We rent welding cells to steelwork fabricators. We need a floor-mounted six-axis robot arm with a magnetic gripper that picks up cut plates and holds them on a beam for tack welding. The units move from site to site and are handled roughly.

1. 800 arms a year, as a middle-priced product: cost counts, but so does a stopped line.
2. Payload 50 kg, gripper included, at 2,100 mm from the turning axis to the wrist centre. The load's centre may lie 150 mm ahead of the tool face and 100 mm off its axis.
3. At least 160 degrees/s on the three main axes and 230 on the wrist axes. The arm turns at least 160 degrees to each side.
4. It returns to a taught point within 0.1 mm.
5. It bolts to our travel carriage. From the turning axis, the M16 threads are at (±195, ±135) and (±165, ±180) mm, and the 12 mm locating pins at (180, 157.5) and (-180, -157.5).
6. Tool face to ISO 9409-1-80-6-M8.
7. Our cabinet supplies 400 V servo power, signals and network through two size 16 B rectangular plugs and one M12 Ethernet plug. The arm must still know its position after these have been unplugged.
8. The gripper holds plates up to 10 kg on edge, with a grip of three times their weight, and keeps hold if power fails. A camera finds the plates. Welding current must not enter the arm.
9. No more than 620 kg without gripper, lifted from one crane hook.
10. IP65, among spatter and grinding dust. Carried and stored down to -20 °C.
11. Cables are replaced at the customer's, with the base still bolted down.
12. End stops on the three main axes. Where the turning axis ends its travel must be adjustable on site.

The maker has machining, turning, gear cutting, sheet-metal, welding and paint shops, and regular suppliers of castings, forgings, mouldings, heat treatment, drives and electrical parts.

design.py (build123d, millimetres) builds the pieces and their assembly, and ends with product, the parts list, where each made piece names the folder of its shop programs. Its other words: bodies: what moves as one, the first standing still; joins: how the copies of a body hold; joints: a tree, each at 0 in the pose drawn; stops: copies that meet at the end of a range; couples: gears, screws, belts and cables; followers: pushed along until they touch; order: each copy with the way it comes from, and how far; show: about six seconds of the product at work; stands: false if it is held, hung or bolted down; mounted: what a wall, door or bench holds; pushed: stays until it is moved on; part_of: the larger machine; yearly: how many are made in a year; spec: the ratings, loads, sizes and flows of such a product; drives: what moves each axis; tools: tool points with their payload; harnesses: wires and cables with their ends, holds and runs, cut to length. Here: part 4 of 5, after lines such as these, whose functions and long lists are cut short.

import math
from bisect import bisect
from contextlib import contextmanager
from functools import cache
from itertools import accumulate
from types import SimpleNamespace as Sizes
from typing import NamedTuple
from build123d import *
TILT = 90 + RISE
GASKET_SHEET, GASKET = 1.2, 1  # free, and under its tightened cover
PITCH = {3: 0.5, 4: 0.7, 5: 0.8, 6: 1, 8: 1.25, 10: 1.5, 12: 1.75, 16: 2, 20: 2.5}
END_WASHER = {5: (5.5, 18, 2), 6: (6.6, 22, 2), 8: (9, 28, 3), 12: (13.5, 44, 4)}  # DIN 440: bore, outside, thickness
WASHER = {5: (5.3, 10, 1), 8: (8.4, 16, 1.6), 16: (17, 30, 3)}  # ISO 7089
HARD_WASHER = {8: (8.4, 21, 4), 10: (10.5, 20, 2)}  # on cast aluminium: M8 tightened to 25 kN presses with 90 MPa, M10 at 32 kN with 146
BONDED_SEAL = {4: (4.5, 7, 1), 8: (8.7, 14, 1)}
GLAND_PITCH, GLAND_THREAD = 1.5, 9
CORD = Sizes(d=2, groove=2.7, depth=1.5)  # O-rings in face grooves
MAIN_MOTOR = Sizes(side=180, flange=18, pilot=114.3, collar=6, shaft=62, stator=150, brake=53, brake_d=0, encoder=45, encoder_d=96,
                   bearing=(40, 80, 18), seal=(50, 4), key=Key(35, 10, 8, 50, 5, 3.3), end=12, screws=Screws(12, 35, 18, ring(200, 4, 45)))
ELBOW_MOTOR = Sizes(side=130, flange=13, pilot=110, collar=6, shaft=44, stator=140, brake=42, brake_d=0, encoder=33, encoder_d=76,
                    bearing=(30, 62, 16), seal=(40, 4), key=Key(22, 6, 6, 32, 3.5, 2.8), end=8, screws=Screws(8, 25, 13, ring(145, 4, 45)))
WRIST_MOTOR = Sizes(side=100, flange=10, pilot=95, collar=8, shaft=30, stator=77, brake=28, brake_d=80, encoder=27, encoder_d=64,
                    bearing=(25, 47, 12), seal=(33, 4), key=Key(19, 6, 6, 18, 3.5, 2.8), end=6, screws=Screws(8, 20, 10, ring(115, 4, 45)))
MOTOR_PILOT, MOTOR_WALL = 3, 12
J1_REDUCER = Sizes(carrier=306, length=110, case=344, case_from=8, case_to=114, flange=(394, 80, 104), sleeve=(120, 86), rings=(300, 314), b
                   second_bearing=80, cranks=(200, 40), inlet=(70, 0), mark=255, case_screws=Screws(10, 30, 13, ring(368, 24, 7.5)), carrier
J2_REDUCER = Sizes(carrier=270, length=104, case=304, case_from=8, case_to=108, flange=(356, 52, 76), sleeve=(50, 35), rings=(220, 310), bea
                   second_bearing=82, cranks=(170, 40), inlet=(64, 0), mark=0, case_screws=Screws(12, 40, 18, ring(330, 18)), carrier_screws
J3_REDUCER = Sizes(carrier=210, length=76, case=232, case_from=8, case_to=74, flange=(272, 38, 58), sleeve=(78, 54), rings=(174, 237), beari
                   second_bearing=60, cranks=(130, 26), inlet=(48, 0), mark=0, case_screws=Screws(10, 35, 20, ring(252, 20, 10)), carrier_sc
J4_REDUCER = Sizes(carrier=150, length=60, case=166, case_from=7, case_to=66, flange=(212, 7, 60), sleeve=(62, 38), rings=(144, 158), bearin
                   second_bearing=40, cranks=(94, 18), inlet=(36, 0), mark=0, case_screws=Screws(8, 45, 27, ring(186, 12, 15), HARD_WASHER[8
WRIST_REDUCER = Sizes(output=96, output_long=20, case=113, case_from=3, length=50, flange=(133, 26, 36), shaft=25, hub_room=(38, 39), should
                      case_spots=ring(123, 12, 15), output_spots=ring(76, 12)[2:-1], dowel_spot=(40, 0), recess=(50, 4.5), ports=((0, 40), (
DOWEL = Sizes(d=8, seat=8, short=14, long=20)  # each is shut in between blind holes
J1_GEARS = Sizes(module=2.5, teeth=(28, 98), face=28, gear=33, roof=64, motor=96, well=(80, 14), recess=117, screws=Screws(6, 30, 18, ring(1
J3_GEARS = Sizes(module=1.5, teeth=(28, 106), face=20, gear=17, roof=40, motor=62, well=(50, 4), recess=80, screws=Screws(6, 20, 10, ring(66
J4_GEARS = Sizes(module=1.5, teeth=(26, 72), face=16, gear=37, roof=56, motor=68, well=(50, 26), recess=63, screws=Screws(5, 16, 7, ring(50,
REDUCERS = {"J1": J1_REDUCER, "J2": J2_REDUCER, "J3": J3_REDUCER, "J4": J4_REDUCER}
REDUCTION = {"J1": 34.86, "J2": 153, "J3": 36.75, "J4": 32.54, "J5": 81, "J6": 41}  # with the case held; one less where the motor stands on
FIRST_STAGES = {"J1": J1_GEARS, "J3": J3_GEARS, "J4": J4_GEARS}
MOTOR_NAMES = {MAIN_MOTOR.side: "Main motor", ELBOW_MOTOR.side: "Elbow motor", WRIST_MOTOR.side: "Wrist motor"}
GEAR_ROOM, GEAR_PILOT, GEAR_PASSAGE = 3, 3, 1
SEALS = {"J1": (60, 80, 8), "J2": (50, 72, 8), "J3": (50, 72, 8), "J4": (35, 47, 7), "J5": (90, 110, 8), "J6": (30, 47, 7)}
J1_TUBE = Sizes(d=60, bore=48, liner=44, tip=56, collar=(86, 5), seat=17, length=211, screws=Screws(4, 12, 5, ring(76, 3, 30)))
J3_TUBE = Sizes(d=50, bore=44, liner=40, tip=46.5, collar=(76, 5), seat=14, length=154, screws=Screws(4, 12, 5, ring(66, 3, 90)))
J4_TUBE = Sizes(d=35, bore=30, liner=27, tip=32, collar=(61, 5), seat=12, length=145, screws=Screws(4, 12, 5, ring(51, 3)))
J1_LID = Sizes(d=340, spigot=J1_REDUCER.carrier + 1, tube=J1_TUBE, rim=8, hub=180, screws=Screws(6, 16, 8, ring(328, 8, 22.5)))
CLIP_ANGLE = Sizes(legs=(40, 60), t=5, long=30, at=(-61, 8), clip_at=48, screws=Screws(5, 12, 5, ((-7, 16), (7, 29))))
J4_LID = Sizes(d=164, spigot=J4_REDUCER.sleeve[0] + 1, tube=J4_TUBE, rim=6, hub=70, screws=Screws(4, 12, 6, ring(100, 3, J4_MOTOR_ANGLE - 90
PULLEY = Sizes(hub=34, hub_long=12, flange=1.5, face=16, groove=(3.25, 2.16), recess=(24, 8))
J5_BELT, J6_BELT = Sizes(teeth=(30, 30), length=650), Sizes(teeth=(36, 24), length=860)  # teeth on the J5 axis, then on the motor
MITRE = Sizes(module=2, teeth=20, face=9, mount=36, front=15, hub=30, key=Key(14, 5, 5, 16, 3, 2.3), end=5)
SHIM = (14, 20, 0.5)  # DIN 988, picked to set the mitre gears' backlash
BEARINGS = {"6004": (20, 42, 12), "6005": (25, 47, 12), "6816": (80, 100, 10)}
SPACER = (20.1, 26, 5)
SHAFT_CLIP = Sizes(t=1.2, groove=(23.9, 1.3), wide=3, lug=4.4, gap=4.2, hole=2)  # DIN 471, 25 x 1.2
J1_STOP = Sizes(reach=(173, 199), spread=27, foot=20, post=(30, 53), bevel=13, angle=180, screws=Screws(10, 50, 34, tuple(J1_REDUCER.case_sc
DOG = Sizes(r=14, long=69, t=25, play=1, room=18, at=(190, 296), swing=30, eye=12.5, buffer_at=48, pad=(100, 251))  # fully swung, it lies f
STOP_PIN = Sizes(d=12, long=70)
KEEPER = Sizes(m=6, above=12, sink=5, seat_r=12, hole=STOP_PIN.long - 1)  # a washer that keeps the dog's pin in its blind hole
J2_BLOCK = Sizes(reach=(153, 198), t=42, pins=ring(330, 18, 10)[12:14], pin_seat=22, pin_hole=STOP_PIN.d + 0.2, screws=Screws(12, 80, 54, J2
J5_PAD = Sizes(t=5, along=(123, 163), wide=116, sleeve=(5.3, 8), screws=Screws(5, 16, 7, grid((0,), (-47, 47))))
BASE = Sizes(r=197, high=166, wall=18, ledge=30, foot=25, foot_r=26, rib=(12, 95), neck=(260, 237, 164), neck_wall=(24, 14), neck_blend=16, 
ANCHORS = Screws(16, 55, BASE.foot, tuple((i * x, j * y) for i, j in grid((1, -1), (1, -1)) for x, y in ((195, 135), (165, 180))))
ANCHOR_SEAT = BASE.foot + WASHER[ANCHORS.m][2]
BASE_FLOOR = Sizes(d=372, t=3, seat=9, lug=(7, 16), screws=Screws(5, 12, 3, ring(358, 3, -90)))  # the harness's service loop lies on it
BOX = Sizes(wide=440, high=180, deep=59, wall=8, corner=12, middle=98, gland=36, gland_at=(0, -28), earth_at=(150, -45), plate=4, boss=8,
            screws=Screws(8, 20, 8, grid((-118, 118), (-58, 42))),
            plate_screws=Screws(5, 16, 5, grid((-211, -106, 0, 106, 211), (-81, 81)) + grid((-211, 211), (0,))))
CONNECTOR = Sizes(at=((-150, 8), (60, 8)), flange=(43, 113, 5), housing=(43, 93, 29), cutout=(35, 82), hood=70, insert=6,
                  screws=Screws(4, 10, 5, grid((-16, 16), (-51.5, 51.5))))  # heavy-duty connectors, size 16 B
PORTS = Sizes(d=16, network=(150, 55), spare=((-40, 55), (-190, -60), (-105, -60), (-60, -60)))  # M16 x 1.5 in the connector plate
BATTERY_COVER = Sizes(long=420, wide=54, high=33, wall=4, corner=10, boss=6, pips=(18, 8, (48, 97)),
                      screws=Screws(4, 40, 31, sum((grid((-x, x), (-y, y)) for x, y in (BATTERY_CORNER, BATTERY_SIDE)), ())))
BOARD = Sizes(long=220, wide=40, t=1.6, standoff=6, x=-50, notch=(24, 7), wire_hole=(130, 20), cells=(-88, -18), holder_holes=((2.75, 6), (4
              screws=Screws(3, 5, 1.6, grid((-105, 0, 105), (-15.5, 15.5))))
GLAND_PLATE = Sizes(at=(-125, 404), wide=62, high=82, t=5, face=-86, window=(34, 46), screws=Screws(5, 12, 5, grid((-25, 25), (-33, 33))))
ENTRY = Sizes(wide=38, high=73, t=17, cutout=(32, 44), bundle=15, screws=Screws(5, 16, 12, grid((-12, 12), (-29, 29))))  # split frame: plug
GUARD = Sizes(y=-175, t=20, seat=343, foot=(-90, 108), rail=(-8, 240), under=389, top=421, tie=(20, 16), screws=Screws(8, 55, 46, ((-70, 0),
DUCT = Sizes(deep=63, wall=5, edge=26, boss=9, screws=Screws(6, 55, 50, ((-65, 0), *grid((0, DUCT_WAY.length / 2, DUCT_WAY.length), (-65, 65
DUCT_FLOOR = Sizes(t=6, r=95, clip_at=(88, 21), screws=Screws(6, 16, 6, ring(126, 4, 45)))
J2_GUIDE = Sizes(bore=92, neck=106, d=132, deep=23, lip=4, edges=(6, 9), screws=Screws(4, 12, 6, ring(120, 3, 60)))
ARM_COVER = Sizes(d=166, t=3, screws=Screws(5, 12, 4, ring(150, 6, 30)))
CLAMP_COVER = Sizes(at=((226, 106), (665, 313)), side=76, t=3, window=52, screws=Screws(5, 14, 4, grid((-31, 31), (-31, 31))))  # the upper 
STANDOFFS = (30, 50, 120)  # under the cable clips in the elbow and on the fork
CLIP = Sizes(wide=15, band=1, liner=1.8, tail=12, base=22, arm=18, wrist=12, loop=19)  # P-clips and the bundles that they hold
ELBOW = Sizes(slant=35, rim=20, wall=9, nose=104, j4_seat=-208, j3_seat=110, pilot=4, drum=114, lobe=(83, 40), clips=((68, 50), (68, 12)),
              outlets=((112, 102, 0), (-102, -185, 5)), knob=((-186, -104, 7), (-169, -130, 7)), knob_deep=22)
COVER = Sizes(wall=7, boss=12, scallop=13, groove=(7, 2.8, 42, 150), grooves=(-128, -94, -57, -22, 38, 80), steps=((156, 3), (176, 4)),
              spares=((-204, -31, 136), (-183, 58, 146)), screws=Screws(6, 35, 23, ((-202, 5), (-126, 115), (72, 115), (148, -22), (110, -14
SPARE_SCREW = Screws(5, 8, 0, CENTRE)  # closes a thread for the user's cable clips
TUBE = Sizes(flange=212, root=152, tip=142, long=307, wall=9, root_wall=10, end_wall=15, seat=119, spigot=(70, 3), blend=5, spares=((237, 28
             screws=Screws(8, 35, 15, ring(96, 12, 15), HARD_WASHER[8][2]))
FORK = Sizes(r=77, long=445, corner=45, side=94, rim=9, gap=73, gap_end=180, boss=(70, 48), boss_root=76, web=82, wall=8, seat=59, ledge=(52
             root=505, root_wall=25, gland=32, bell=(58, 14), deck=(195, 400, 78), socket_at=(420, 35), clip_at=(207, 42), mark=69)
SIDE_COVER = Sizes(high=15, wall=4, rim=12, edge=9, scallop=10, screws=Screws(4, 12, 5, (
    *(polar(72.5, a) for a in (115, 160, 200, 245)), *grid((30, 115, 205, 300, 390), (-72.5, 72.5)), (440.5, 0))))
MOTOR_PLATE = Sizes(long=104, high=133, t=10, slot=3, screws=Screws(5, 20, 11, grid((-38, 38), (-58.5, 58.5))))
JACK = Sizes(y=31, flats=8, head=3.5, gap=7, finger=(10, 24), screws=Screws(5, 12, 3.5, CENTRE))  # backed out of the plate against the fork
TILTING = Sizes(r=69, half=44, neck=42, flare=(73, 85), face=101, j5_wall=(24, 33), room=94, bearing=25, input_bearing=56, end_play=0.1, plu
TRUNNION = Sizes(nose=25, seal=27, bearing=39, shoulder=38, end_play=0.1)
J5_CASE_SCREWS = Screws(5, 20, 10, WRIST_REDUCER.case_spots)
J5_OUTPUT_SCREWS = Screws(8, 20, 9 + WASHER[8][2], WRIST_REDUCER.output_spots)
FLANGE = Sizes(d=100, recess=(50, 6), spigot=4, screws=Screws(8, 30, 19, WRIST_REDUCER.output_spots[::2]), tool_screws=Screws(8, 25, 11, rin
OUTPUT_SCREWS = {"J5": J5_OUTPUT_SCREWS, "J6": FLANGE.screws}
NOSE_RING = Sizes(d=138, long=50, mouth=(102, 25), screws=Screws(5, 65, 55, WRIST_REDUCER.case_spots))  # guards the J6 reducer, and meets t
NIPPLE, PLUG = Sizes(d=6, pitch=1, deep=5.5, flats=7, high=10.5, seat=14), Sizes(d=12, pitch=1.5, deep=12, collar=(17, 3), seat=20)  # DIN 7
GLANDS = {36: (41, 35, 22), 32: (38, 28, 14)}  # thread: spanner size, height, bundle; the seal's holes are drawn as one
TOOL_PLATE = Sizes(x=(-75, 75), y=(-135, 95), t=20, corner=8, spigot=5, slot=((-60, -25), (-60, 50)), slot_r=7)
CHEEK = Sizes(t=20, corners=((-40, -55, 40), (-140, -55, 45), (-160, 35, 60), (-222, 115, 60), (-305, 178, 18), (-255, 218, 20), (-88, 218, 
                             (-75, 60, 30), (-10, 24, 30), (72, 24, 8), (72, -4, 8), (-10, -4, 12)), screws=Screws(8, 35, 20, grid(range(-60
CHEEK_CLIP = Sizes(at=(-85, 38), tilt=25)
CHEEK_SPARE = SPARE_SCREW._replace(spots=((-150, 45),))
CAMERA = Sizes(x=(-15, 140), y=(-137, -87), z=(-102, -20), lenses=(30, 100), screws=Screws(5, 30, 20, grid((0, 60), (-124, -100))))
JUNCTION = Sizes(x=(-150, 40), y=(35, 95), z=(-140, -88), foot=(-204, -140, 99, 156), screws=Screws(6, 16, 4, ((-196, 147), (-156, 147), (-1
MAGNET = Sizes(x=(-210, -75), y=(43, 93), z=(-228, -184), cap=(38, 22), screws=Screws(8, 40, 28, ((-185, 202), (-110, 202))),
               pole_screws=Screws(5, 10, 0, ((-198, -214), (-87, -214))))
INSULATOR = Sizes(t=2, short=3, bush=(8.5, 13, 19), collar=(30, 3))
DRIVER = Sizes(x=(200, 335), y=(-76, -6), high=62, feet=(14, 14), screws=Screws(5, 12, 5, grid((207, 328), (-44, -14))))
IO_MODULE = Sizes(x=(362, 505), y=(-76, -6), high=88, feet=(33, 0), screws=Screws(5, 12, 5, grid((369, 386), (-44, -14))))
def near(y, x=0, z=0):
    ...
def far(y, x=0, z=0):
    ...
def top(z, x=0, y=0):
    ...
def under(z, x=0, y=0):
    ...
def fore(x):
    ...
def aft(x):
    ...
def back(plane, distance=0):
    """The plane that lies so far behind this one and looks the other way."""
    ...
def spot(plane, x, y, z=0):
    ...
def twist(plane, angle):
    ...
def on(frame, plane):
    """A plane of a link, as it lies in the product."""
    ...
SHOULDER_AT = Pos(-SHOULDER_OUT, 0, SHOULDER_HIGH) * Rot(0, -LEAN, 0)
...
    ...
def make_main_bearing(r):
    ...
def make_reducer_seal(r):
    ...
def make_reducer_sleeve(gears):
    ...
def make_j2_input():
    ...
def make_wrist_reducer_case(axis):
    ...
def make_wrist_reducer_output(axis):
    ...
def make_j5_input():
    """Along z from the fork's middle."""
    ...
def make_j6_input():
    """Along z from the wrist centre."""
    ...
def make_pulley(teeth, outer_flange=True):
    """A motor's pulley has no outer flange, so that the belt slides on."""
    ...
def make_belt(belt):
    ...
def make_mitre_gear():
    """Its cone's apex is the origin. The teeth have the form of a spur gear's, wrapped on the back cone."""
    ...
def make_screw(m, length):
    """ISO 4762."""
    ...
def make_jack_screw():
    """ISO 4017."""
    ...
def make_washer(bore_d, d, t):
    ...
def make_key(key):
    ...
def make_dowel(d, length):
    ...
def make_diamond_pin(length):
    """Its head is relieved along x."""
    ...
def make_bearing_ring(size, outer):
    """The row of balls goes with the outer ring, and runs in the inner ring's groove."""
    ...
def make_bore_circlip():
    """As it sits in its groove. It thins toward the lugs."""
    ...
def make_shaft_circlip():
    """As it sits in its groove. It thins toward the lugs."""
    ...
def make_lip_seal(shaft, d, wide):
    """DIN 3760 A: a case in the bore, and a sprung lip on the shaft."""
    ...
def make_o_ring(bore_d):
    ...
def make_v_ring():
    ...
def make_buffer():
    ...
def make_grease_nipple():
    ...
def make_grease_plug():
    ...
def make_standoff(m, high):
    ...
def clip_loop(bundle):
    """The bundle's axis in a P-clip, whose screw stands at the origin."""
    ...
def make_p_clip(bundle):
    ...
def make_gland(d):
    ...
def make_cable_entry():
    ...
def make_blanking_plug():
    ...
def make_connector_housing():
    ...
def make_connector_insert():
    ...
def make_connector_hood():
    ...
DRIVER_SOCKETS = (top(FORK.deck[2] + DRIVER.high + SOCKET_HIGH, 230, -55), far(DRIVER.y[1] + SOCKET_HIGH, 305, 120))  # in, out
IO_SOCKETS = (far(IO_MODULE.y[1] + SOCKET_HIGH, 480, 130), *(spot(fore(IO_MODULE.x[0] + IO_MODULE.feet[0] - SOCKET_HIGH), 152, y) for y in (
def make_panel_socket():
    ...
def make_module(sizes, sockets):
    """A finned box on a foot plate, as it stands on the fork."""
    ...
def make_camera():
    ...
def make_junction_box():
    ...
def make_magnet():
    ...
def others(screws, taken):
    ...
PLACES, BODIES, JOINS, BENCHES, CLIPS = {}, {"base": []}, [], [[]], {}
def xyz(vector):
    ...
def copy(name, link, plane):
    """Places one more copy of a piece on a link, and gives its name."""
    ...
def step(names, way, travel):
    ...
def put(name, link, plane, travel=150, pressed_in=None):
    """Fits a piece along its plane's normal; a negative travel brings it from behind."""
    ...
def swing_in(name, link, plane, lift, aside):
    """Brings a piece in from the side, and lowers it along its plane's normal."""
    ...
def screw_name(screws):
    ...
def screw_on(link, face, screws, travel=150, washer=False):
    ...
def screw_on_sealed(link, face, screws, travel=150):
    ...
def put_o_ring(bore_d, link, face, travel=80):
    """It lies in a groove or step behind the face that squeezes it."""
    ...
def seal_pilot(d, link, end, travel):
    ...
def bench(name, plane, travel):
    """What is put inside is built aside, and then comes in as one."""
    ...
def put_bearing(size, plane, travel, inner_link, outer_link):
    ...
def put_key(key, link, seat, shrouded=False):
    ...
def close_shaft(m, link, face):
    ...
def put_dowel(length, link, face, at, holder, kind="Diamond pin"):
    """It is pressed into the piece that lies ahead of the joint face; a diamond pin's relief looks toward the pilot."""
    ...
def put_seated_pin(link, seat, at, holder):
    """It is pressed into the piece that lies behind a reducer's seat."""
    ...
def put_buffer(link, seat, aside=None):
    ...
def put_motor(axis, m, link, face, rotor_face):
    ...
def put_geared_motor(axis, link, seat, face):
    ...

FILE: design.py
def put_reducer(axis, carrier_link, carrier_seat, case_link, case_seat):
    """A main reducer with its O-rings, grease nipple, dowels and, if it is hollow, its centre gear."""
    r, gear_link = REDUCERS[axis], f"{axis} gear" if axis in FIRST_STAGES else f"{axis} rotor"
    parts = [copy(f"{axis} reducer case", case_link, case_seat), copy(f"{axis} reducer seal", case_link, case_seat.offset(r.case_from)),
             *(copy(f"{axis} main bearing", case_link, case_seat.offset(z)) for z in main_bearings(r)),
             copy(f"{axis} reducer carrier", carrier_link, carrier_seat), copy(f"{axis} reducer input", gear_link, carrier_seat)]
    step(parts, case_seat.z_dir, 100)
    for d, link, face in zip(r.rings, (carrier_link, case_link), (back(carrier_seat), on(case_seat, case_seal_face(r)))):
        put_o_ring(d - CORD.d, link, face)
    put("Grease nipple", case_link, on(case_seat, grease_inlet(r)), 30)
    if not has_end_wall(r):
        put_dowel(DOWEL.short, carrier_link, carrier_seat, *carrier_dowel(r), f"{axis} reducer carrier-1")
    if axis != "J2":  # its case is clocked by the stop block's pins
        put_dowel(DOWEL.short, case_link, back(case_seat, -r.flange[2]), *dowel_spots(r.case_screws), parts[0])
    if gears := FIRST_STAGES.get(axis):
        put(f"{axis} centre gear", gear_link, back(carrier_seat, gears.gear), 40)
        screw_on(gear_link, back(carrier_seat, gears.gear + GEAR_PILOT), gears.screws, 60)


def put_seal(axis, link, plane, housing, travel=150):
    put("Lip seal {}x{}".format(*SEALS[axis]), link, plane, travel, pressed_in=housing)


def put_tube_seal(axis, link, seat, housing):
    put_seal(axis, link, seat.offset(-FIRST_STAGES[axis].roof - SEALS[axis][2]), housing)


def put_cable_tube(axis, tube, link, face):
    put_o_ring(tube.d + 1, link, face, 150)
    with bench(f"{axis} lined tube", face, 300):
        steel = put(f"{axis} cable tube", link, back(face))
        for mouth in (back(face, -tube.collar[1]), face.offset(-tube.length)):
            JOINS.append([put(f"{axis} tube liner", link, mouth, -150, pressed_in=steel), steel, "snap"])
    screw_on(link, face, tube.screws)


def put_clip(hold, bundle, link, plane, hanging=False, travel=250):
    """A hanging clip's loop lies beside its seat, away from the screw's head."""
    foot = back(plane, -CLIP_SCREW.grip) if hanging else plane
    CLIPS[hold] = (put(f"P-clip {bundle}", link, foot, -travel if hanging else travel), on(foot, clip_loop(bundle)))
    screw_on(link, plane, CLIP_SCREW, travel)


def put_gland(hold, d, link, plane):
    CLIPS[hold] = (put(f"Split gland M{d}", link, plane, 50), plane.offset((GLANDS[d][1] - GLAND_THREAD) / 2))


def build_pedestal():
    """Base, J1 and turret. The base hangs on a stand, so that its underside is free."""
    put("Base", "base", Plane.XY)
    with bench("J1 reducer", BASE_TOP, 100):
        put_reducer("J1", "turret", J1_SEAT, "base", J1_SEAT)
    screw_on("base", J1_STOP_FACE, others(J1_REDUCER.case_screws, J1_STOP.screws), 200)
    put("J1 stop block", "base", J1_STOP_FACE)
    screw_on("base", J1_STOP_FACE, J1_STOP.screws, 200)
    with bench("turret", Plane.XY, 200):
        put("Turret", "turret", Plane.XY)
        put_tube_seal("J1", "turret", J1_SEAT, "Turret-1")
        put_seal("J2", "turret", J2_SEAT.offset(-SEALS["J2"][2]), "Turret-1", 250)
        put_seated_pin("turret", J2_SEAT, *carrier_dowel(J2_REDUCER), "Turret-1")
        for flank in J2_BUFFERS:
            put_buffer("turret", flank)
        for cheek in J1_BUFFERS:
            put_buffer("turret", cheek, aside=(0, 0, -100))
        step([copy("J1 stop dog", "J1 dog", DOG_PIVOT.offset(-DOG.t / 2))], Plane.XY.z_dir, -120)
        put(STOP_PIN_NAME, "turret", DOG_PIN_FACE.offset(-STOP_PIN.long), 100, pressed_in="Turret-1")
        close_shaft(KEEPER.m, "turret", KEEPER_SEAT)
        for outlet in (J1_OUTLET, J2_OUTLET):
            put("Grease plug", "turret", outlet)
    screw_on("turret", J1_SEAT, J1_REDUCER.carrier_screws, 320)
    with bench("J1 lid", J1_LID_FACE, 380):
        put("J1 lid", "base", J1_LID_FACE)
        put_cable_tube("J1", J1_TUBE, "base", J1_LID_FACE.offset(J1_TUBE.seat))
        put("Clip angle", "base", ANGLE_SEAT, 40)
        screw_on("base", ANGLE_SEAT, CLIP_ANGLE.screws)
    screw_on("base", J1_LID_FACE, J1_LID.screws, 200)
    put("Base floor", "base", FLOOR_SEAT)
    screw_on("base", FLOOR_SEAT, BASE_FLOOR.screws)


def build_shoulder():
    put_geared_motor("J1", "turret", J1_SEAT, J1_MOTOR)
    with bench("upper arm", J2_SEAT, 300):
        put("Upper arm", "upper arm", Plane(SHOULDER_AT))
        shoulder, elbow = on(SHOULDER_AT, ARM_J2), on(SHOULDER_AT, ARM_J3)
        for flank in J3_BUFFERS:
            put_buffer("upper arm", on(SHOULDER_AT, flank))
        for x, y in J2_BLOCK.pins:
            put(STOP_PIN_NAME, "upper arm", spot(shoulder, x, y, -J2_BLOCK.pin_seat), pressed_in="Upper arm-1")
        for axis, seat, link, face in (("J2", J2_SEAT, "turret", shoulder), ("J3", on(ELBOW_AT, J3_SEAT), "elbow", elbow)):
            with bench(f"{axis} reducer", face, 150):
                put_reducer(axis, link, seat, "upper arm", back(face, -REDUCERS[axis].flange[2]))
            screw_on("upper arm", face, others(REDUCERS[axis].case_screws, J2_BLOCK.screws))
        put("J2 stop block", "upper arm", shoulder)
        screw_on("upper arm", shoulder, J2_BLOCK.screws)
        put("V-ring", "upper arm", on(SHOULDER_AT, V_RING_SEAT))
    screw_on("turret", back(J2_SEAT), J2_REDUCER.carrier_screws, 300)
    seal_pilot(MAIN_MOTOR.pilot, "turret", J2_MOTOR.offset(-MOTOR_PILOT), 300)
    with bench("J2 motor", J2_MOTOR, 300):
        put_motor("J2", MAIN_MOTOR, "turret", J2_MOTOR, J2_MOTOR)
    screw_on("turret", J2_MOTOR, MAIN_MOTOR.screws, 300)


def build_elbow():
    j3, j4 = on(ELBOW_AT, J3_SEAT), on(ELBOW_AT, J4_SEAT)
    with bench("elbow", j3, -200):
        put("Elbow housing", "elbow", Plane(ELBOW_AT))
        put_tube_seal("J3", "elbow", j3, "Elbow housing-1")
        put_tube_seal("J4", "elbow", j4, "Elbow housing-1")
        put_seated_pin("elbow", j4, *carrier_dowel(J4_REDUCER), "Elbow housing-1")
        for outlet in (J3_OUTLET, J4_OUTLET):
            put("Grease plug", "elbow", on(ELBOW_AT, outlet))
        with bench("J4 reducer", j4, 120):
            put_reducer("J4", "elbow", j4, "forearm", J4_CASE_SEAT)
        screw_on("elbow", j4, J4_REDUCER.carrier_screws)
    screw_on("elbow", back(j3), J3_REDUCER.carrier_screws, 300)
    put_cable_tube("J3", J3_TUBE, "upper arm", on(SHOULDER_AT, J3_TUBE_SEAT))
    put_geared_motor("J4", "elbow", j4, on(ELBOW_AT, J4_MOTOR))
    put_geared_motor("J3", "elbow", j3, on(ELBOW_AT, J3_MOTOR))
    for foot, high in zip(ELBOW_CLIPS, STANDOFFS):
        put(f"Standoff M6x{high}", "elbow", on(ELBOW_AT, foot), 250)
    lid = J4_CASE_SEAT.offset(J4_REDUCER.case_to)
    with bench("J4 lid", lid, 180):
        put("J4 lid", "forearm", lid)
        put_cable_tube("J4", J4_TUBE, "forearm", lid.offset(J4_TUBE.seat))
    screw_on_sealed("forearm", lid, J4_LID.screws)


def put_pulley(teeth, link, side, kind="Pulley"):
    put(f"{kind} {teeth}", link, side.offset(PULLEY_SEAT), 60)
    close_shaft(WRIST_MOTOR.end, link, side.offset(PULLEY_SEAT + PULLEY_SHAFT + 1))


def put_shim_and_key(link, apex):
    put("Shim ring", link, apex.offset(MITRE.mount), -30)
    put_key(MITRE.key, link, on(apex, MITRE_KEY_SEAT))


def put_mitre_gear(link, apex):
    put("Mitre gear", link, apex, -50)
    close_shaft(MITRE.end, link, back(apex, -MITRE.front))


def put_wrist_reducer(axis, case_link, case_plane, output_link, output_plane, *shaft):
    step([copy(f"{axis} reducer case", case_link, case_plane), copy(f"{axis} reducer output", output_link, output_plane), *shaft], case_plane.z_dir, 100)


def put_stop_pad(flank):
    """Its screws are tightened on steel sleeves, and their large washers keep the rubber."""
    put("J5 stop pad", "forearm", flank, 40)
    for name, z in (("Pad sleeve", 0), (f"End washer M{J5_PAD.screws.m}", J5_PAD.t)):
        step([copy(name, "forearm", spot(flank, x, y, z)) for x, y in J5_PAD.screws.spots], flank.z_dir, 40)
    screw_on("forearm", flank, J5_PAD.screws, 60)


def build_cross_shaft(side):
    wide = BEARINGS["6004"][2]
    put("Trunnion", "forearm", side)
    with bench("cross shaft", side, -100):
        put("Cross shaft", "cross shaft", side)
        first, _ = put_bearing("6004", side.offset(TRUNNION.bearing), 80, "cross shaft", "forearm")
        put("Spacer", "cross shaft", side.offset(TRUNNION.bearing + wide), 60)
        put_shim_and_key("cross shaft", side)
    second, _ = put_bearing("6004", side.offset(TRUNNION.bearing + wide + SPACER[2]), 50, "cross shaft", "forearm")
    JOINS.extend([inner_ring, "Cross shaft-1", "press"] for inner_ring in (first, second))
    put_seal("J6", "forearm", back(side, -TRUNNION.seal - SEALS["J6"][2]), "Trunnion-1", 50)
    put_mitre_gear("cross shaft", side)
    put("Spacer", "cross shaft", side.offset(PULLEY_SEAT - SPACER[2]), 40)
    put_key(WRIST_MOTOR.key, "cross shaft", on(side, PULLEY_KEY_SEAT))
    put_pulley(J6_BELT.teeth[0], "cross shaft", side)


def build_wrist():
    far_side, near_side, nose = on(FORK_AT, far(0)), on(FORK_AT, near(0)), on(WRIST_AT, fore(0))
    j5, j6, j6_shaft = on(WRIST_AT, J5_OUTPUT), on(WRIST_AT, J6_OUTPUT), twist(nose, TILT + 180 / MITRE.teeth)
    put("Wrist fork", "forearm", Plane(FORK_AT))
    put("Network socket", "forearm", TOOL_SOCKET, 40)
    for flank in J5_FLANKS:
        put_stop_pad(on(FORK_AT, flank))
    step([copy("Tilting body", "wrist", Plane(WRIST_AT))], nose.z_dir, 200)
    with bench("J5 reducer", far_side, 120):
        put_wrist_reducer("J5", "forearm", on(FORK_AT, J5_OUTPUT), "wrist", j5, copy("J5 reducer input", "J5 input", far_side))
        put_dowel(DOWEL.short, "wrist", j5, WRIST_REDUCER.dowel_spot, "J5 reducer output-1")
        put_key(WRIST_MOTOR.key, "J5 input", on(far_side, PULLEY_KEY_SEAT), shrouded=True)
        put_pulley(J5_BELT.teeth[0], "J5 input", far_side)
        for name, port in zip(("Grease nipple", "Grease plug"), J5_PORTS):
            put(name, "forearm", on(on(FORK_AT, J5_OUTPUT), port), 40)
    screw_on("forearm", on(FORK_AT, FORK_SEATS[0]), J5_CASE_SCREWS)
    screw_on("wrist", back(j5), J5_OUTPUT_SCREWS, washer=True)
    _, outer_ring = put_bearing("6816", near_side.offset(TILTING.bearing), 100, "forearm", "wrist")
    JOINS.append([outer_ring, "Tilting body-1", "press"])
    put_seal("J5", "wrist", back(near_side, -TILTING.half), "Tilting body-1", -100)
    with bench("J6 input", nose, 100):  # the reducer's input shaft comes loose with it, and takes its bearing on the anvil
        put("J6 reducer input", "J6 input", j6_shaft)
        inner_ring, _ = put_bearing("6005", nose.offset(TILTING.input_bearing), -70, "J6 input", "wrist")
        JOINS.append([inner_ring, "J6 reducer input-1", "press"])
        put("Shaft circlip", "J6 input", nose.offset(TILTING.input_bearing - SHAFT_CLIP.t), -50)
        put_shim_and_key("J6 input", j6_shaft)
        put_mitre_gear("J6 input", j6_shaft)
    put("Bore circlip", "wrist", nose.offset(J6_BEARING_BACK), 60)
    seal_pilot(WRIST_REDUCER.case, "wrist", back(j6, -WRIST_REDUCER.length), 50)
    with bench("J6 reducer", nose, 150):
        put_wrist_reducer("J6", "wrist", j6, "flange", j6)
    put("Nose ring", "wrist", nose.offset(TILTING.face + J5_CASE_SCREWS.grip), 80)
    screw_on("wrist", nose.offset(TILTING.face), NOSE_RING.screws, 100)
    with bench("trunnion", near_side, 130):
        build_cross_shaft(near_side)
    screw_on("forearm", on(FORK_AT, FORK_SEATS[1]), J5_CASE_SCREWS)
    put("Grease plug", "wrist", on(WRIST_AT, aft(TILTING.r)), 50)
    put("Grease nipple", "wrist", on(WRIST_AT, WRIST_INLET), 50)
    with bench("tool flange", back(j6), 50):
        put("Tool flange", "flange", back(j6))
        put_seated_pin("flange", j6, WRIST_REDUCER.dowel_spot, "Tool flange-1")
    screw_on("flange", back(j6), FLANGE.screws, 60)
    for axis, belt, side, ledge in (("J5", J5_BELT, far_side, on(FORK_AT, J5_LEDGE)), ("J6", J6_BELT, near_side, on(FORK_AT, J6_LEDGE))):
        with bench(f"{axis} motor", ledge, 200):
            put_motor(axis, WRIST_MOTOR, "forearm", back(ledge), back(ledge))
            put("Motor plate", "forearm", ledge, 50)
            screw_on("forearm", back(ledge), WRIST_MOTOR.screws)
            put_pulley(belt.teeth[1], f"{axis} rotor", ledge.offset(-FORK.ledge[2]), "Motor pulley")
            put("Jack screw", "forearm", on(ledge, JACK_FACE.offset(JACK.screws.grip)), 30)
        # With the motor plate slid forward, the belt is hooked over the flanged pulley and pushed onto the open one; the jack screw then tightens it
        put(f"{axis} belt", "forearm", side.offset(PULLEY_SEAT + PULLEY.hub_long + PULLEY.flange + PULLEY.face / 2), 40)
        screw_on("forearm", ledge, MOTOR_PLATE.screws, 60, washer=True)


def build_forearm():
    """The wrist harness is plugged and its gland tightened on the bench. The tube goes on over it, and its plugs pass the J4 tube as the forearm comes in."""
    root, tube = on(FORK_AT, aft(FORK.root)), J4_CASE_SEAT.offset(J4_REDUCER.flange[2])
    with bench("forearm", J4_CASE_SEAT, 80):
        build_wrist()
        put_gland("fork", FORK.gland, "forearm", root.offset(TUBE.spigot[1]))
        put_dowel(DOWEL.short, "forearm", back(root), *dowel_spots(TUBE.screws), "Wrist fork-1", "Dowel")
        put("Forearm tube", "forearm", tube, -60)
        screw_on("forearm", root, TUBE.screws, 350)
    screws = J4_REDUCER.case_screws
    for name, seats in ((f"Hard washer M{screws.m}", tube.offset(screws.grip)), (screw_name(screws), tube.offset(screws.grip + screws.washer))):
        for seat in (spot(seats, x, y) for x, y in screws.spots):
            swing_in(name, "forearm", seat, screws.length + 5, seat.origin - seats.origin)
    for seat in TUBE_SPARES:
        screw_on("forearm", on(tube, seat), SPARE_SCREW)


def lay_arm_harness():
    """The arm harness is made up on the connector box, whose gland is tightened on the bench. Its plugs are fed through the neck and up the arm; then the clips go round it.
    A loop in the base lets the box lie aside, so that the harness is changed with the robot bolted down."""
    put("Gland plate", "turret", GLAND_FACE, 200)
    screw_on("turret", GLAND_FACE, GLAND_PLATE.screws, 200)
    with bench("duct floor", DUCT_FACE, 150):
        put("Duct floor", "turret", DUCT_FACE)
        put("J2 cable guide", "turret", on(DUCT_FACE, GUIDE_SEAT), 40)
        screw_on("turret", on(DUCT_FACE, GUIDE_SEAT), J2_GUIDE.screws)
    screw_on("turret", DUCT_FACE, DUCT_FLOOR.screws)
    put_clip("base", CLIP.base, "base", on(ANGLE_SEAT, ANGLE_CLIP), travel=300)
    lid, entry = on(BOX_FACE, BOARD_FACE), GLAND_FACE.offset(GLAND_PLATE.t)
    with bench("connector box", BOX_FACE, 100):
        put("Connector box", "base", BOX_FACE)
        put_gland("box", BOX.gland, "base", on(BOX_FACE, under(0, *BOX.gland_at)))
        step([copy("Standoff M3x6", "base", spot(lid, x, y)) for x, y in BOARD.screws.spots], lid.z_dir, 30)
        put("Battery board", "base", lid.offset(BOARD.standoff), 30)
        screw_on("base", lid.offset(BOARD.standoff), BOARD.screws, 40)
    screw_on_sealed("base", BOX_FACE, BOX.screws)
    for link, seat in EARTHS.items():
        put("Earth screw", link, seat.offset(EARTH_SCREW.grip), 200)
    CLIPS["side"] = (put("Cable entry", "turret", entry, 50), entry.offset(ENTRY.t / 2))
    screw_on("turret", entry, ENTRY.screws)
    put_clip("duct", CLIP.arm, "turret", twist(on(DUCT_FACE, DUCT_CLIP), 90))
    for hold, ledge in zip(("arm low", "arm high"), ARM_CLIPS):
        put_clip(hold, CLIP.arm, "upper arm", on(SHOULDER_AT, ledge), hanging=True, travel=80)
    for hold, bundle, foot, high, turn in zip(("elbow in", "elbow out"), (CLIP.arm, CLIP.wrist), ELBOW_CLIPS, STANDOFFS, (-90, 90)):
        put_clip(hold, bundle, "elbow", on(ELBOW_AT, twist(foot.offset(high), turn)))


def close_covers():
    plate = BOX_FACE.offset(BOX.deep)
    put("Plate gasket", "base", plate, 30)
    with bench("connector plate", plate, 60):
        put("Connector plate", "base", plate.offset(GASKET))
        for kind, face in zip(CONNECTOR_KINDS, CONNECTOR_FACES):  # the hoods belong to the floor cables, and are latched on at the site
            step([copy(f"{kind} {part}", "base", face) for part in ("housing", "insert", "hood")], face.z_dir, 40)
            screw_on("base", face, CONNECTOR.screws)
        put("Network socket", "base", BASE_SOCKET, 40)
        step([copy("Blanking plug", "base", spot(plate, x, y, GASKET + BOX.plate)) for x, y in PORTS.spare], plate.z_dir, 40)
    screw_on("base", plate, BOX.plate_screws)
    for name, link, face, screws, seal in (
            ("Battery cover", "base", on(BOX_FACE, BOX_TOP), BATTERY_COVER.screws, "Battery gasket"), ("Cable duct", "turret", DUCT_FACE.offset(DUCT_FLOOR.t), DUCT.screws, "Duct gasket"),
            ("Arm cover", "upper arm", on(SHOULDER_AT, ARM_COVER_FACE), ARM_COVER.screws, "Arm gasket"), ("Elbow cover", "elbow", on(ELBOW_AT, ELBOW_RIM), COVER.screws, "Elbow gasket"),
            *(("Clamp cover", "upper arm", on(SHOULDER_AT, window), CLAMP_COVER.screws, "Clamp gasket") for window in CLAMP_FACES),
            *(("Side cover", "forearm", on(FORK_AT, side), SIDE_COVER.screws, "Side gasket") for side in FORK_SIDES)):
        travel = 30 if name == "Clamp cover" else 200
        put(seal, link, face, travel)
        put(name, link, face.offset(GASKET) if name in ("Arm cover", "Clamp cover") else face, travel)
        (screw_on_sealed if name == "Battery cover" else screw_on)(link, face, screws, travel)
    for seat in cover_spares():
        screw_on("elbow", on(on(ELBOW_AT, ELBOW_RIM), seat), SPARE_SCREW)

def mount_tool():
    tool, cheek = Plane(TOOL_AT), on(TOOL_AT, CHEEK_FACE)
    with bench("tool", tool, -40):
        put("Tool plate", "flange", tool)
        put(f"Dowel {DOWEL.d}x{DOWEL.long}", "flange", spot(tool, *TOOL_DOWEL_AT, -DOWEL.seat), 30, pressed_in="Tool plate-1")
        put("Camera", "flange", tool, -30)
        screw_on("flange", tool.offset(-TOOL_PLATE.t), CAMERA.screws, 50)
        put("Tool cheek", "flange", cheek, 30)
        screw_on("flange", cheek, CHEEK.screws, 60)
    screw_on("flange", back(tool), FLANGE.tool_screws, 250)
    step([copy("Insulating bush", "flange", back(spot(cheek, x, y, CHEEK.t))) for x, y in MAGNET.screws.spots], cheek.z_dir, 30)
    step([copy("Insulator", "flange", on(TOOL_AT, MAGNET_FACE))], tool.z_dir, -60)
    for name in ("Junction box", "Magnet"):
        BENCHES[-1].append({"put": [copy(name, "flange", tool)], "path": [xyz(cheek.z_dir * -10), xyz(tool.z_dir * -150)]})
    for screws in (JUNCTION.screws, CHEEK_SPARE):
        screw_on("flange", back(cheek), screws._replace(spots=[(x, -y) for x, y in screws.spots]), 60)
    step([copy(f"End washer M{MAGNET.screws.m}", "flange", spot(cheek, x, y, CHEEK.t + INSULATOR.collar[1])) for x, y in MAGNET.screws.spots], cheek.z_dir, 30)
    screw_on("flange", on(TOOL_AT, MAGNET_FACE), MAGNET.screws, 60)
    screw_on("flange", on(TOOL_AT, near(MAGNET.y[0])), MAGNET.pole_screws, 60)
    put_clip("cheek", CLIP.loop, "flange", twist(back(spot(cheek, *CHEEK_CLIP.at)), -CHEEK_CLIP.tilt), travel=30)
    put(f"Standoff M6x{STANDOFFS[2]}", "forearm", on(FORK_AT, FORK_CLIP))
    put_clip("deck", CLIP.loop, "forearm", on(FORK_AT, twist(FORK_CLIP.offset(STANDOFFS[2]), 180)))
    for name, sizes in (("Magnet driver", DRIVER), ("IO module", IO_MODULE)):
        put(name, "forearm", Plane(FORK_AT), 30)
        screw_on("forearm", on(FORK_AT, FORK_DECK), sizes.screws)


def bolt_down():
    for name, z in ((f"Washer M{ANCHORS.m}", BASE.foot), ("Anchor screw", ANCHOR_SEAT)):
        for x, y in ANCHORS.spots:
            swing_in(name, "base", top(z, x, y), ANCHORS.length + 5, Vector(x, 0))


MOTORS = {}
STOP_PIN_NAME = f"Dowel {STOP_PIN.d}x{STOP_PIN.long}"
CONNECTOR_KINDS = {"Signal": Sizes(poles=72, amps=10), "Connector": Sizes(poles=28, amps=40)}  # the second feeds the motors: poles 1 to 8 bear 40 A, the rest 16
J4_CASE_SEAT = on(ELBOW_AT, fore(ELBOW.j4_seat))
TOOL_SOCKET = on(FORK_AT, spot(FORK_DECK, *FORK.socket_at))
EARTHS = {"base": spot(BOX_FACE, *BOX.earth_at, BOX.wall), "upper arm": on(SHOULDER_AT, ARM_EARTH)}
*CONNECTOR_FACES, BASE_SOCKET = (spot(BOX_FACE, x, y, BOX.deep + GASKET + BOX.plate) for x, y in (*CONNECTOR.at, PORTS.network))

with bench("pedestal", Plane.XY, 100):
    build_pedestal()
step([copy("Motor guard", "turret", near(GUARD.y + GUARD.t / 2, 0, GUARD.seat))], GUARD_SEAT.z_dir, 100)
screw_on("turret", GUARD_SEAT, GUARD.screws)
build_shoulder()
build_elbow()
build_forearm()
lay_arm_harness()
close_covers()
mount_tool()
bolt_down()


def copies(name, shape):
    return [place * shape for place in PLACES[name]]


if __name__ == "__main__":
    assembly = Compound(children=[
        *copies("Base", make_base()),  # Base
        *copies("J1 reducer case", make_reducer_case(J1_REDUCER)),  # J1 reducer case
        *copies("J1 reducer seal", make_reducer_seal(J1_REDUCER)),  # J1 reducer seal
        *copies("J1 main bearing", make_main_bearing(J1_REDUCER)),  # J1 main bearing
        *copies("J1 reducer carrier", make_reducer_carrier(J1_REDUCER)),  # J1 reducer carrier
        *copies("J1 reducer input", make_reducer_sleeve(J1_GEARS)),  # J1 reducer input
        *copies("J1 centre gear", make_centre_gear("J1")),  # J1 centre gear
        *copies("J1 stop block", make_j1_stop_block()),  # J1 stop block
        *copies("Turret", make_turret()),  # Turret
        *copies("Buffer", make_buffer()),  # Buffer
        *copies("J1 stop dog", make_j1_stop_dog()),  # J1 stop dog
        *copies("J1 lid", make_lid(J1_LID)),  # J1 lid
        *copies("J1 cable tube", make_cable_tube(J1_TUBE)),  # J1 cable tube
        *copies("J1 tube liner", revolved(liner_profile(J1_TUBE))),  # J1 tube liner
        *copies("Clip angle", make_clip_angle()),  # Clip angle
        *copies("Base floor", make_base_floor()),  # Base floor
        *copies("Motor guard", make_motor_guard()),  # Motor guard
        *copies("Main motor frame", make_motor_frame(MAIN_MOTOR)),  # Main motor frame
        *copies("Main motor stator", make_motor_stator(MAIN_MOTOR)),  # Main motor stator
        *copies("Main motor brake", make_motor_brake(MAIN_MOTOR)),  # Main motor brake
        *copies("Main motor encoder", make_motor_encoder(MAIN_MOTOR)),  # Main motor encoder
        *copies("Main motor bearing", make_washer(*MAIN_MOTOR.bearing)),  # Main motor bearing
        *copies("Main motor seal", make_motor_seal(MAIN_MOTOR)),  # Main motor seal
        *copies("Main motor rotor", make_motor_rotor(MAIN_MOTOR)),  # Main motor rotor
        *copies("J1 pinion", make_pinion("J1")),  # J1 pinion
        *copies("Upper arm", make_upper_arm()),  # Upper arm
        *copies("J2 reducer case", make_reducer_case(J2_REDUCER)),  # J2 reducer case
        *copies("J2 reducer seal", make_reducer_seal(J2_REDUCER)),  # J2 reducer seal
        *copies("J2 main bearing", make_main_bearing(J2_REDUCER)),  # J2 main bearing
        *copies("J2 reducer carrier", make_reducer_carrier(J2_REDUCER)),  # J2 reducer carrier
        *copies("J2 reducer input", make_j2_input()),  # J2 reducer input
        *copies("J3 reducer case", make_reducer_case(J3_REDUCER)),  # J3 reducer case
        *copies("J3 reducer seal", make_reducer_seal(J3_REDUCER)),  # J3 reducer seal
        *copies("J3 main bearing", make_main_bearing(J3_REDUCER)),  # J3 main bearing
        *copies("J3 reducer carrier", make_reducer_carrier(J3_REDUCER)),  # J3 reducer carrier
        *copies("J3 reducer input", make_reducer_sleeve(J3_GEARS)),  # J3 reducer input
        *copies("J3 centre gear", make_centre_gear("J3")),  # J3 centre gear
        *copies("J2 stop block", make_j2_stop_block()),  # J2 stop block
        *copies("V-ring", make_v_ring()),  # V-ring
        *copies("Elbow housing", make_elbow_housing()),  # Elbow housing
        *copies("J4 reducer case", make_reducer_case(J4_REDUCER)),  # J4 reducer case
        *copies("J4 reducer seal", make_reducer_seal(J4_REDUCER)),  # J4 reducer seal
        *copies("J4 main bearing", make_main_bearing(J4_REDUCER)),  # J4 main bearing
        *copies("J4 reducer carrier", make_reducer_carrier(J4_REDUCER)),  # J4 reducer carrier
        *copies("J4 reducer input", make_reducer_sleeve(J4_GEARS)),  # J4 reducer input
        *copies("J4 centre gear", make_centre_gear("J4")),  # J4 centre gear
        *copies("J3 cable tube", make_cable_tube(J3_TUBE)),  # J3 cable tube
        *copies("J3 tube liner", revolved(liner_profile(J3_TUBE))),  # J3 tube liner
        *copies("Wrist motor frame", make_motor_frame(WRIST_MOTOR)),  # Wrist motor frame
        *copies("Wrist motor stator", make_motor_stator(WRIST_MOTOR)),  # Wrist motor stator
        *copies("Wrist motor brake", make_motor_brake(WRIST_MOTOR)),  # Wrist motor brake
        *copies("Wrist motor encoder", make_motor_encoder(WRIST_MOTOR)),  # Wrist motor encoder
        *copies("Wrist motor bearing", make_washer(*WRIST_MOTOR.bearing)),  # Wrist motor bearing
        *copies("Wrist motor seal", make_motor_seal(WRIST_MOTOR)),  # Wrist motor seal
        *copies("Wrist motor rotor", make_motor_rotor(WRIST_MOTOR)),  # Wrist motor rotor
        *copies("J4 pinion", make_pinion("J4")),  # J4 pinion
        *copies("Elbow motor frame", make_motor_frame(ELBOW_MOTOR)),  # Elbow motor frame
        *copies("Elbow motor stator", make_motor_stator(ELBOW_MOTOR)),  # Elbow motor stator
        *copies("Elbow motor brake", make_motor_brake(ELBOW_MOTOR)),  # Elbow motor brake
        *copies("Elbow motor encoder", make_motor_encoder(ELBOW_MOTOR)),  # Elbow motor encoder
        *copies("Elbow motor bearing", make_washer(*ELBOW_MOTOR.bearing)),  # Elbow motor bearing
        *copies("Elbow motor seal", make_motor_seal(ELBOW_MOTOR)),  # Elbow motor seal
        *copies("Elbow motor rotor", make_motor_rotor(ELBOW_MOTOR)),  # Elbow motor rotor
        *copies("J3 pinion", make_pinion("J3")),  # J3 pinion
        *copies("J4 lid", make_lid(J4_LID)),  # J4 lid
        *copies("J4 cable tube", make_cable_tube(J4_TUBE)),  # J4 cable tube
        *copies("J4 tube liner", revolved(liner_profile(J4_TUBE))),  # J4 tube liner
        *copies("Wrist fork", make_wrist_fork()),  # Wrist fork
        *copies("J5 stop pad", make_j5_stop_pad()),  # J5 stop pad
        *copies("Pad sleeve", make_washer(*J5_PAD.sleeve, J5_PAD.t)),  # Pad sleeve
        *copies("Network socket", make_panel_socket()),  # Network socket
        *copies("Tilting body", make_tilting_body()),  # Tilting body
        *copies("J5 reducer case", make_wrist_reducer_case("J5")),  # J5 reducer case
        *copies("J5 reducer output", make_wrist_reducer_output("J5")),  # J5 reducer output
        *copies("J5 reducer input", make_j5_input()),  # J5 reducer input
        *copies("Pulley 30", make_pulley(30)),  # Pulley 30
        *copies("J6 reducer case", make_wrist_reducer_case("J6")),  # J6 reducer case
        *copies("J6 reducer output", make_wrist_reducer_output("J6")),  # J6 reducer output
        *copies("J6 reducer input", make_j6_input()),  # J6 reducer input
        *copies("Mitre gear", make_mitre_gear()),  # Mitre gear
        *copies("Nose ring", make_nose_ring()),  # Nose ring
        *copies("Trunnion", make_trunnion()),  # Trunnion
        *copies("Cross shaft", make_cross_shaft()),  # Cross shaft
        *copies("Spacer", make_spacer()),  # Spacer
        *copies("Pulley 36", make_pulley(36)),  # Pulley 36
        *copies("Tool flange", make_tool_flange()),  # Tool flange
        *copies("Motor plate", make_motor_plate()),  # Motor plate
        *copies("Motor pulley 30", make_pulley(30, outer_flange=False)),  # Motor pulley 30
        *copies("J5 belt", make_belt(J5_BELT)),  # J5 belt
        *copies("Motor pulley 24", make_pulley(24, outer_flange=False)),  # Motor pulley 24
        *copies("J6 belt", make_belt(J6_BELT)),  # J6 belt
        *copies("Forearm tube", make_forearm_tube()),  # Forearm tube
        *copies("Gland plate", make_gland_plate()),  # Gland plate
        *copies("Duct floor", make_duct_floor()),  # Duct floor
        *copies("J2 cable guide", make_j2_cable_guide()),  # J2 cable guide
        *copies("Connector box", make_connector_box()),  # Connector box
        *copies("Battery board", make_battery_board()),  # Battery board
        *copies("Cable entry", make_cable_entry()),  # Cable entry
        *copies("Plate gasket", make_plate_gasket()),  # Plate gasket
        *copies("Connector plate", make_connector_plate()),  # Connector plate
        *copies("Connector housing", make_connector_housing()),  # Connector housing
        *copies("Connector insert", make_connector_insert()),  # Connector insert
        *copies("Connector hood", make_connector_hood()),  # Connector hood
        *copies("Signal housing", make_connector_housing()),  # Signal housing
        *copies("Signal insert", make_connector_insert()),  # Signal insert
        *copies("Signal hood", make_connector_hood()),  # Signal hood
        *copies("Blanking plug", make_blanking_plug()),  # Blanking plug
        *copies("Battery gasket", make_battery_gasket()),  # Battery gasket
        *copies("Battery cover", make_battery_cover()),  # Battery cover
        *copies("Duct gasket", make_duct_gasket()),  # Duct gasket
        *copies("Cable duct", make_cable_duct()),  # Cable duct
        *copies("Arm gasket", make_arm_gasket()),  # Arm gasket
        *copies("Arm cover", make_arm_cover()),  # Arm cover
        *copies("Elbow gasket", make_elbow_gasket()),  # Elbow gasket
        *copies("Elbow cover", make_elbow_cover()),  # Elbow cover
        *copies("Clamp gasket", make_clamp_gasket()),  # Clamp gasket
        *copies("Clamp cover", make_clamp_cover()),  # Clamp cover
        *copies("Side gasket", make_side_gasket()),  # Side gasket
        *copies("Side cover", make_side_cover()),  # Side cover
        *copies("Tool plate", make_tool_plate()),  # Tool plate
        *copies("Camera", make_camera()),  # Camera
        *copies("Tool cheek", make_tool_cheek()),  # Tool cheek
        *copies("Insulator", make_insulator()),  # Insulator
        *copies("Junction box", make_junction_box()),  # Junction box
        *copies("Magnet", make_magnet()),  # Magnet
        *copies("Magnet driver", make_module(DRIVER, DRIVER_SOCKETS)),  # Magnet driver
        *copies("IO module", make_module(IO_MODULE, IO_SOCKETS)),  # IO module
        *copies("Anchor screw", make_screw(ANCHORS.m, ANCHOR_SEAT)),  # Anchor screw
        *copies("Bearing 6004 inner ring", make_bearing_ring("6004", outer=False)),  # Bearing 6004 inner ring
        *copies("Bearing 6004 outer ring", make_bearing_ring("6004", outer=True)),  # Bearing 6004 outer ring
        *copies("Bearing 6005 inner ring", make_bearing_ring("6005", outer=False)),  # Bearing 6005 inner ring
        *copies("Bearing 6005 outer ring", make_bearing_ring("6005", outer=True)),  # Bearing 6005 outer ring
        *copies("Bearing 6816 inner ring", make_bearing_ring("6816", outer=False)),  # Bearing 6816 inner ring
        *copies("Bearing 6816 outer ring", make_bearing_ring("6816", outer=True)),  # Bearing 6816 outer ring
        *copies("Bonded seal M4", make_washer(*BONDED_SEAL[4])),  # Bonded seal M4
        *copies("Bonded seal M8", make_washer(*BONDED_SEAL[8])),  # Bonded seal M8
        *copies("Diamond pin 8x14", make_diamond_pin(DOWEL.short)),  # Diamond pin 8x14
        *copies("Dowel 8x14", make_dowel(8, 14)),  # Dowel 8x14
        *copies("Dowel 8x20", make_dowel(8, 20)),  # Dowel 8x20
        *copies("Dowel 12x70", make_dowel(12, 70)),  # Dowel 12x70
        *copies("Earth screw", make_screw(*EARTH_SCREW[:2])),  # Earth screw
        *copies("End washer M5", make_washer(*END_WASHER[5])),  # End washer M5
        *copies("End washer M6", make_washer(*END_WASHER[6])),  # End washer M6
        *copies("End washer M8", make_washer(*END_WASHER[8])),  # End washer M8
        *copies("End washer M12", make_washer(*END_WASHER[12])),  # End washer M12
        *copies("Grease nipple", make_grease_nipple()),  # Grease nipple
        *copies("Grease plug", make_grease_plug()),  # Grease plug
        *copies("Hard washer M8", make_washer(*HARD_WASHER[8])),  # Hard washer M8
        *copies("Hard washer M10", make_washer(*HARD_WASHER[10])),  # Hard washer M10
        *copies("Insulating bush", make_insulating_bush()),  # Insulating bush
        *copies("Jack screw", make_jack_screw()),  # Jack screw
        *copies("Key 5x5x16", make_key(MITRE.key)),  # Key 5x5x16
        *copies("Key 6x6x18", make_key(WRIST_MOTOR.key)),  # Key 6x6x18
        *copies("Key 6x6x32", make_key(ELBOW_MOTOR.key)),  # Key 6x6x32
        *copies("Key 10x8x50", make_key(MAIN_MOTOR.key)),  # Key 10x8x50
        *copies("Lip seal 30x47", make_lip_seal(*SEALS["J6"])),  # Lip seal 30x47
        *copies("Lip seal 35x47", make_lip_seal(*SEALS["J4"])),  # Lip seal 35x47
        *copies("Lip seal 50x72", make_lip_seal(*SEALS["J2"])),  # Lip seal 50x72
        *copies("Lip seal 60x80", make_lip_seal(*SEALS["J1"])),  # Lip seal 60x80
        *copies("Lip seal 90x110", make_lip_seal(*SEALS["J5"])),  # Lip seal 90x110
        *copies("O-ring 36", make_o_ring(36)),  # O-ring 36
        *copies("O-ring 51", make_o_ring(51)),  # O-ring 51
        *copies("O-ring 61", make_o_ring(61)),  # O-ring 61
        *copies("O-ring 91", make_o_ring(91)),  # O-ring 91
        *copies("O-ring 106", make_o_ring(106)),  # O-ring 106
        *copies("O-ring 109", make_o_ring(109)),  # O-ring 109
        *copies("O-ring 110", make_o_ring(110)),  # O-ring 110
        *copies("O-ring 142", make_o_ring(142)),  # O-ring 142
        *copies("O-ring 156", make_o_ring(156)),  # O-ring 156
        *copies("O-ring 172", make_o_ring(172)),  # O-ring 172
        *copies("O-ring 218", make_o_ring(218)),  # O-ring 218
        *copies("O-ring 235", make_o_ring(235)),  # O-ring 235
        *copies("O-ring 298", make_o_ring(298)),  # O-ring 298
        *copies("O-ring 308", make_o_ring(308)),  # O-ring 308
        *copies("O-ring 312", make_o_ring(312)),  # O-ring 312
        *copies("P-clip 12", make_p_clip(12)),  # P-clip 12
        *copies("P-clip 18", make_p_clip(18)),  # P-clip 18
        *copies("P-clip 19", make_p_clip(19)),  # P-clip 19
        *copies("P-clip 22", make_p_clip(22)),  # P-clip 22
        *copies("Shim ring", make_washer(*SHIM)),  # Shim ring
        *copies("Shaft circlip", make_shaft_circlip()),  # Shaft circlip
        *copies("Bore circlip", make_bore_circlip()),  # Bore circlip
        *copies("Split gland M32", make_gland(32)),  # Split gland M32
        *copies("Split gland M36", make_gland(36)),  # Split gland M36
        *copies("Standoff M3x6", make_standoff(3, 6)),  # Standoff M3x6
        *copies("Standoff M6x30", make_standoff(6, 30)),  # Standoff M6x30
        *copies("Standoff M6x50", make_standoff(6, 50)),  # Standoff M6x50
        *copies("Standoff M6x120", make_standoff(6, 120)),  # Standoff M6x120
        *copies("Washer M5", make_washer(*WASHER[5])),  # Washer M5
        *copies("Washer M8", make_washer(*WASHER[8])),  # Washer M8
        *copies("Washer M16", make_washer(*WASHER[16])),  # Washer M16
        *copies("Screw M3x5", make_screw(3, 5)),  # Screw M3x5
        *copies("Screw M4x10", make_screw(4, 10)),  # Screw M4x10
        *copies("Screw M4x12", make_screw(4, 12)),  # Screw M4x12
        *copies("Screw M4x40", make_screw(4, 40)),  # Screw M4x40
        *copies("Screw M5x8", make_screw(5, 8)),  # Screw M5x8
        *copies("Screw M5x10", make_screw(5, 10)),  # Screw M5x10
        *copies("Screw M5x12", make_screw(5, 12)),  # Screw M5x12
        *copies("Screw M5x14", make_screw(5, 14)),  # Screw M5x14
        *copies("Screw M5x16", make_screw(5, 16)),  # Screw M5x16
        *copies("Screw M5x20", make_screw(5, 20)),  # Screw M5x20
        *copies("Screw M5x30", make_screw(5, 30)),  # Screw M5x30
        *copies("Screw M5x65", make_screw(5, 65)),  # Screw M5x65
        *copies("Screw M6x12", make_screw(6, 12)),  # Screw M6x12
        *copies("Screw M6x16", make_screw(6, 16)),  # Screw M6x16
        *copies("Screw M6x20", make_screw(6, 20)),  # Screw M6x20
        *copies("Screw M6x30", make_screw(6, 30)),  # Screw M6x30
        *copies("Screw M6x35", make_screw(6, 35)),  # Screw M6x35
        *copies("Screw M6x55", make_screw(6, 55)),  # Screw M6x55
        *copies("Screw M8x16", make_screw(8, 16)),  # Screw M8x16
        *copies("Screw M8x20", make_screw(8, 20)),  # Screw M8x20
        *copies("Screw M8x25", make_screw(8, 25)),  # Screw M8x25
        *copies("Screw M8x30", make_screw(8, 30)),  # Screw M8x30
        *copies("Screw M8x35", make_screw(8, 35)),  # Screw M8x35
        *copies("Screw M8x40", make_screw(8, 40)),  # Screw M8x40
        *copies("Screw M8x45", make_screw(8, 45)),  # Screw M8x45
        *copies("Screw M8x55", make_screw(8, 55)),  # Screw M8x55
        *copies("Screw M8x65", make_screw(8, 65)),  # Screw M8x65
        *copies("Screw M10x30", make_screw(10, 30)),  # Screw M10x30
        *copies("Screw M10x35", make_screw(10, 35)),  # Screw M10x35
        *copies("Screw M10x50", make_screw(10, 50)),  # Screw M10x50
        *copies("Screw M10x60", make_screw(10, 60)),  # Screw M10x60
        *copies("Screw M12x25", make_screw(12, 25)),  # Screw M12x25
        *copies("Screw M12x35", make_screw(12, 35)),  # Screw M12x35
        *copies("Screw M12x40", make_screw(12, 40)),  # Screw M12x40
        *copies("Screw M12x55", make_screw(12, 55)),  # Screw M12x55
        *copies("Screw M12x80", make_screw(12, 80)),  # Screw M12x80
        *copies("Screw M12x120", make_screw(12, 120)),  # Screw M12x120
    ])


# ---------------------------------------------------------------- the product
WHITE, BLACK, GREY = "#e9e8e2 paint", "black paint", "grey paint"
IRON, ALLOY, GEAR_STEEL, PLATE, BAR = "ductile iron", "aluminium A356", "case-hardening steel 16MnCr5", "mild steel S235", "aluminium 6061-T6"
MADE = {
    (IRON, WHITE): ("Base", "Turret", "Upper arm"),
    (ALLOY, WHITE): ("Connector box", "Battery cover", "Cable duct", "Elbow housing", "Elbow cover", "Forearm tube", "Wrist fork", "Side cover", "Tilting body"),
    (GEAR_STEEL, "steel"): tuple(f"{axis} {gear}" for axis in FIRST_STAGES for gear in ("centre gear", "pinion")),
    ("steel C45", "steel"): ("J1 cable tube", "J3 cable tube", "J4 cable tube", "Trunnion", "Cross shaft", "Spacer"),
    ("steel C45", "nickel"): ("Tool flange",),
    ("steel C45", WHITE): ("J1 stop block", "J2 stop block"),
    ("steel C45", "blackened steel"): ("J1 stop dog",),
    ("acetal (POM)", "white plastic"): ("J1 tube liner", "J3 tube liner", "J4 tube liner", "J2 cable guide"),
    (BAR, "aluminium"): ("J1 lid", "J4 lid", "Motor plate"),
    (BAR, WHITE): ("Tool plate", "Tool cheek", "Nose ring"),
    (PLATE, WHITE): ("Motor guard", "Arm cover", "Clamp cover", "Duct floor"),
    (PLATE, BLACK): ("Connector plate", "Gland plate", "Clip angle", "Base floor"),
    ("phenolic laminate", "brown plastic"): ("Insulator", "Insulating bush"),
    ("rubber NBR", "black rubber"): ("Plate gasket", "Battery gasket", "Arm gasket", "Elbow gasket", "Side gasket", "Duct gasket", "Clamp gasket", "J5 stop pad"),
    ("FR4", "green plastic"): ("Battery board",)}
PIECES = {name: {"folder": name.lower().replace(" ", "_"), "material": material, "finish": finish} for (material, finish), names in MADE.items() for name in names}


def buy(name, what, material, finish, grams, *threads, **more):
    PIECES[name] = {"bought": what, "material": material, "finish": finish, "grams": round(grams, 1), **({"threads": sum(threads, [])} if threads else {}), **more}


def thread(plane, d, depth, pitch=0, male=False, at=(0, 0)):
    return [{"male": male, "d": d, "pitch": pitch or PITCH[d], "from": xyz(plane.from_local_coords(at)), "to": xyz(plane.from_local_coords((*at, -depth)))}]


def threads(plane, screws):
    return [t for at in screws.spots for t in thread(plane, screws.m, screws.thread, at=at)]


def port_thread(plane, fitting):
    return thread(plane, fitting.d, fitting.deep + 2, fitting.pitch)


def buy_motor(m, rating, *grams):
    what, kind = f"AC servo motor {m.side} mm flange, {rating} at 3000 rpm, 5000 rpm at most, 400 V, with shaft oil seal, 24 V brake and absolute encoder", MOTOR_NAMES[m.side]
    parts = (("frame", "aluminium", BLACK), ("stator", "laminated silicon steel", "copper"), ("brake", "steel", BLACK), ("encoder", "PA6-GF30", "black plastic"), ("bearing", "bearing steel", "steel"),
             ("seal", "rubber", "black rubber"))
    for (part, material, finish), mass in zip(parts, grams):
        buy(f"{kind} {part}", what, material, finish, mass)
    buy(f"{kind} rotor", what, "steel", "steel", grams[-1], threads(under(-m.shaft), end_screw(m.end)))


def buy_reducer(axis, rating, moment, case_g, carrier_g, input_g, bearing_g, seal_g):
    r, gears = REDUCERS[axis], FIRST_STAGES.get(axis)
    what = f"{'hollow ' * bool(gears)}cycloidal reducer with angular main bearings, oil seal and pin holes, {rating} N m, ratio {REDUCTION[axis]}, tilting moment {moment} N m"
    case_threads = {"J1": threads(top(r.case_to), J1_LID.screws), "J4": threads(top(r.flange[2]), r.case_screws) + threads(top(r.case_to), J4_LID.screws)}
    buy(f"{axis} reducer case", what, "steel", WHITE, case_g, case_threads.get(axis, []), port_thread(grease_inlet(r), NIPPLE))
    buy(f"{axis} reducer carrier", what, "steel", "steel", carrier_g, *([] if bolted_through(r) else [threads(under(0), r.carrier_screws)]))
    buy(f"{axis} reducer input", what, "steel", "steel", input_g, *([threads(under(-gears.gear - GEAR_PILOT), gears.screws)] if gears else []))
    buy(f"{axis} main bearing", what, "bearing steel", "steel", bearing_g)
    buy(f"{axis} reducer seal", what, "rubber", "black rubber", seal_g)

def buy_wrist_reducer(axis, shaft_end, m, input_g):
    what = f"cycloidal reducer with cross-roller bearing and oil seal, 250 N m, ratio {REDUCTION[axis]}"
    buy(f"{axis} reducer case", what, "steel", "steel" if axis == "J5" else WHITE, 2100, *(map(port_thread, J5_PORTS, (NIPPLE, PLUG)) if axis == "J5" else ()))
    buy(f"{axis} reducer output", what, "steel", "steel", 1050, threads(under(0), OUTPUT_SCREWS[axis]))
    buy(f"{axis} reducer input", what, "steel", "steel", input_g, threads(shaft_end, end_screw(m)))
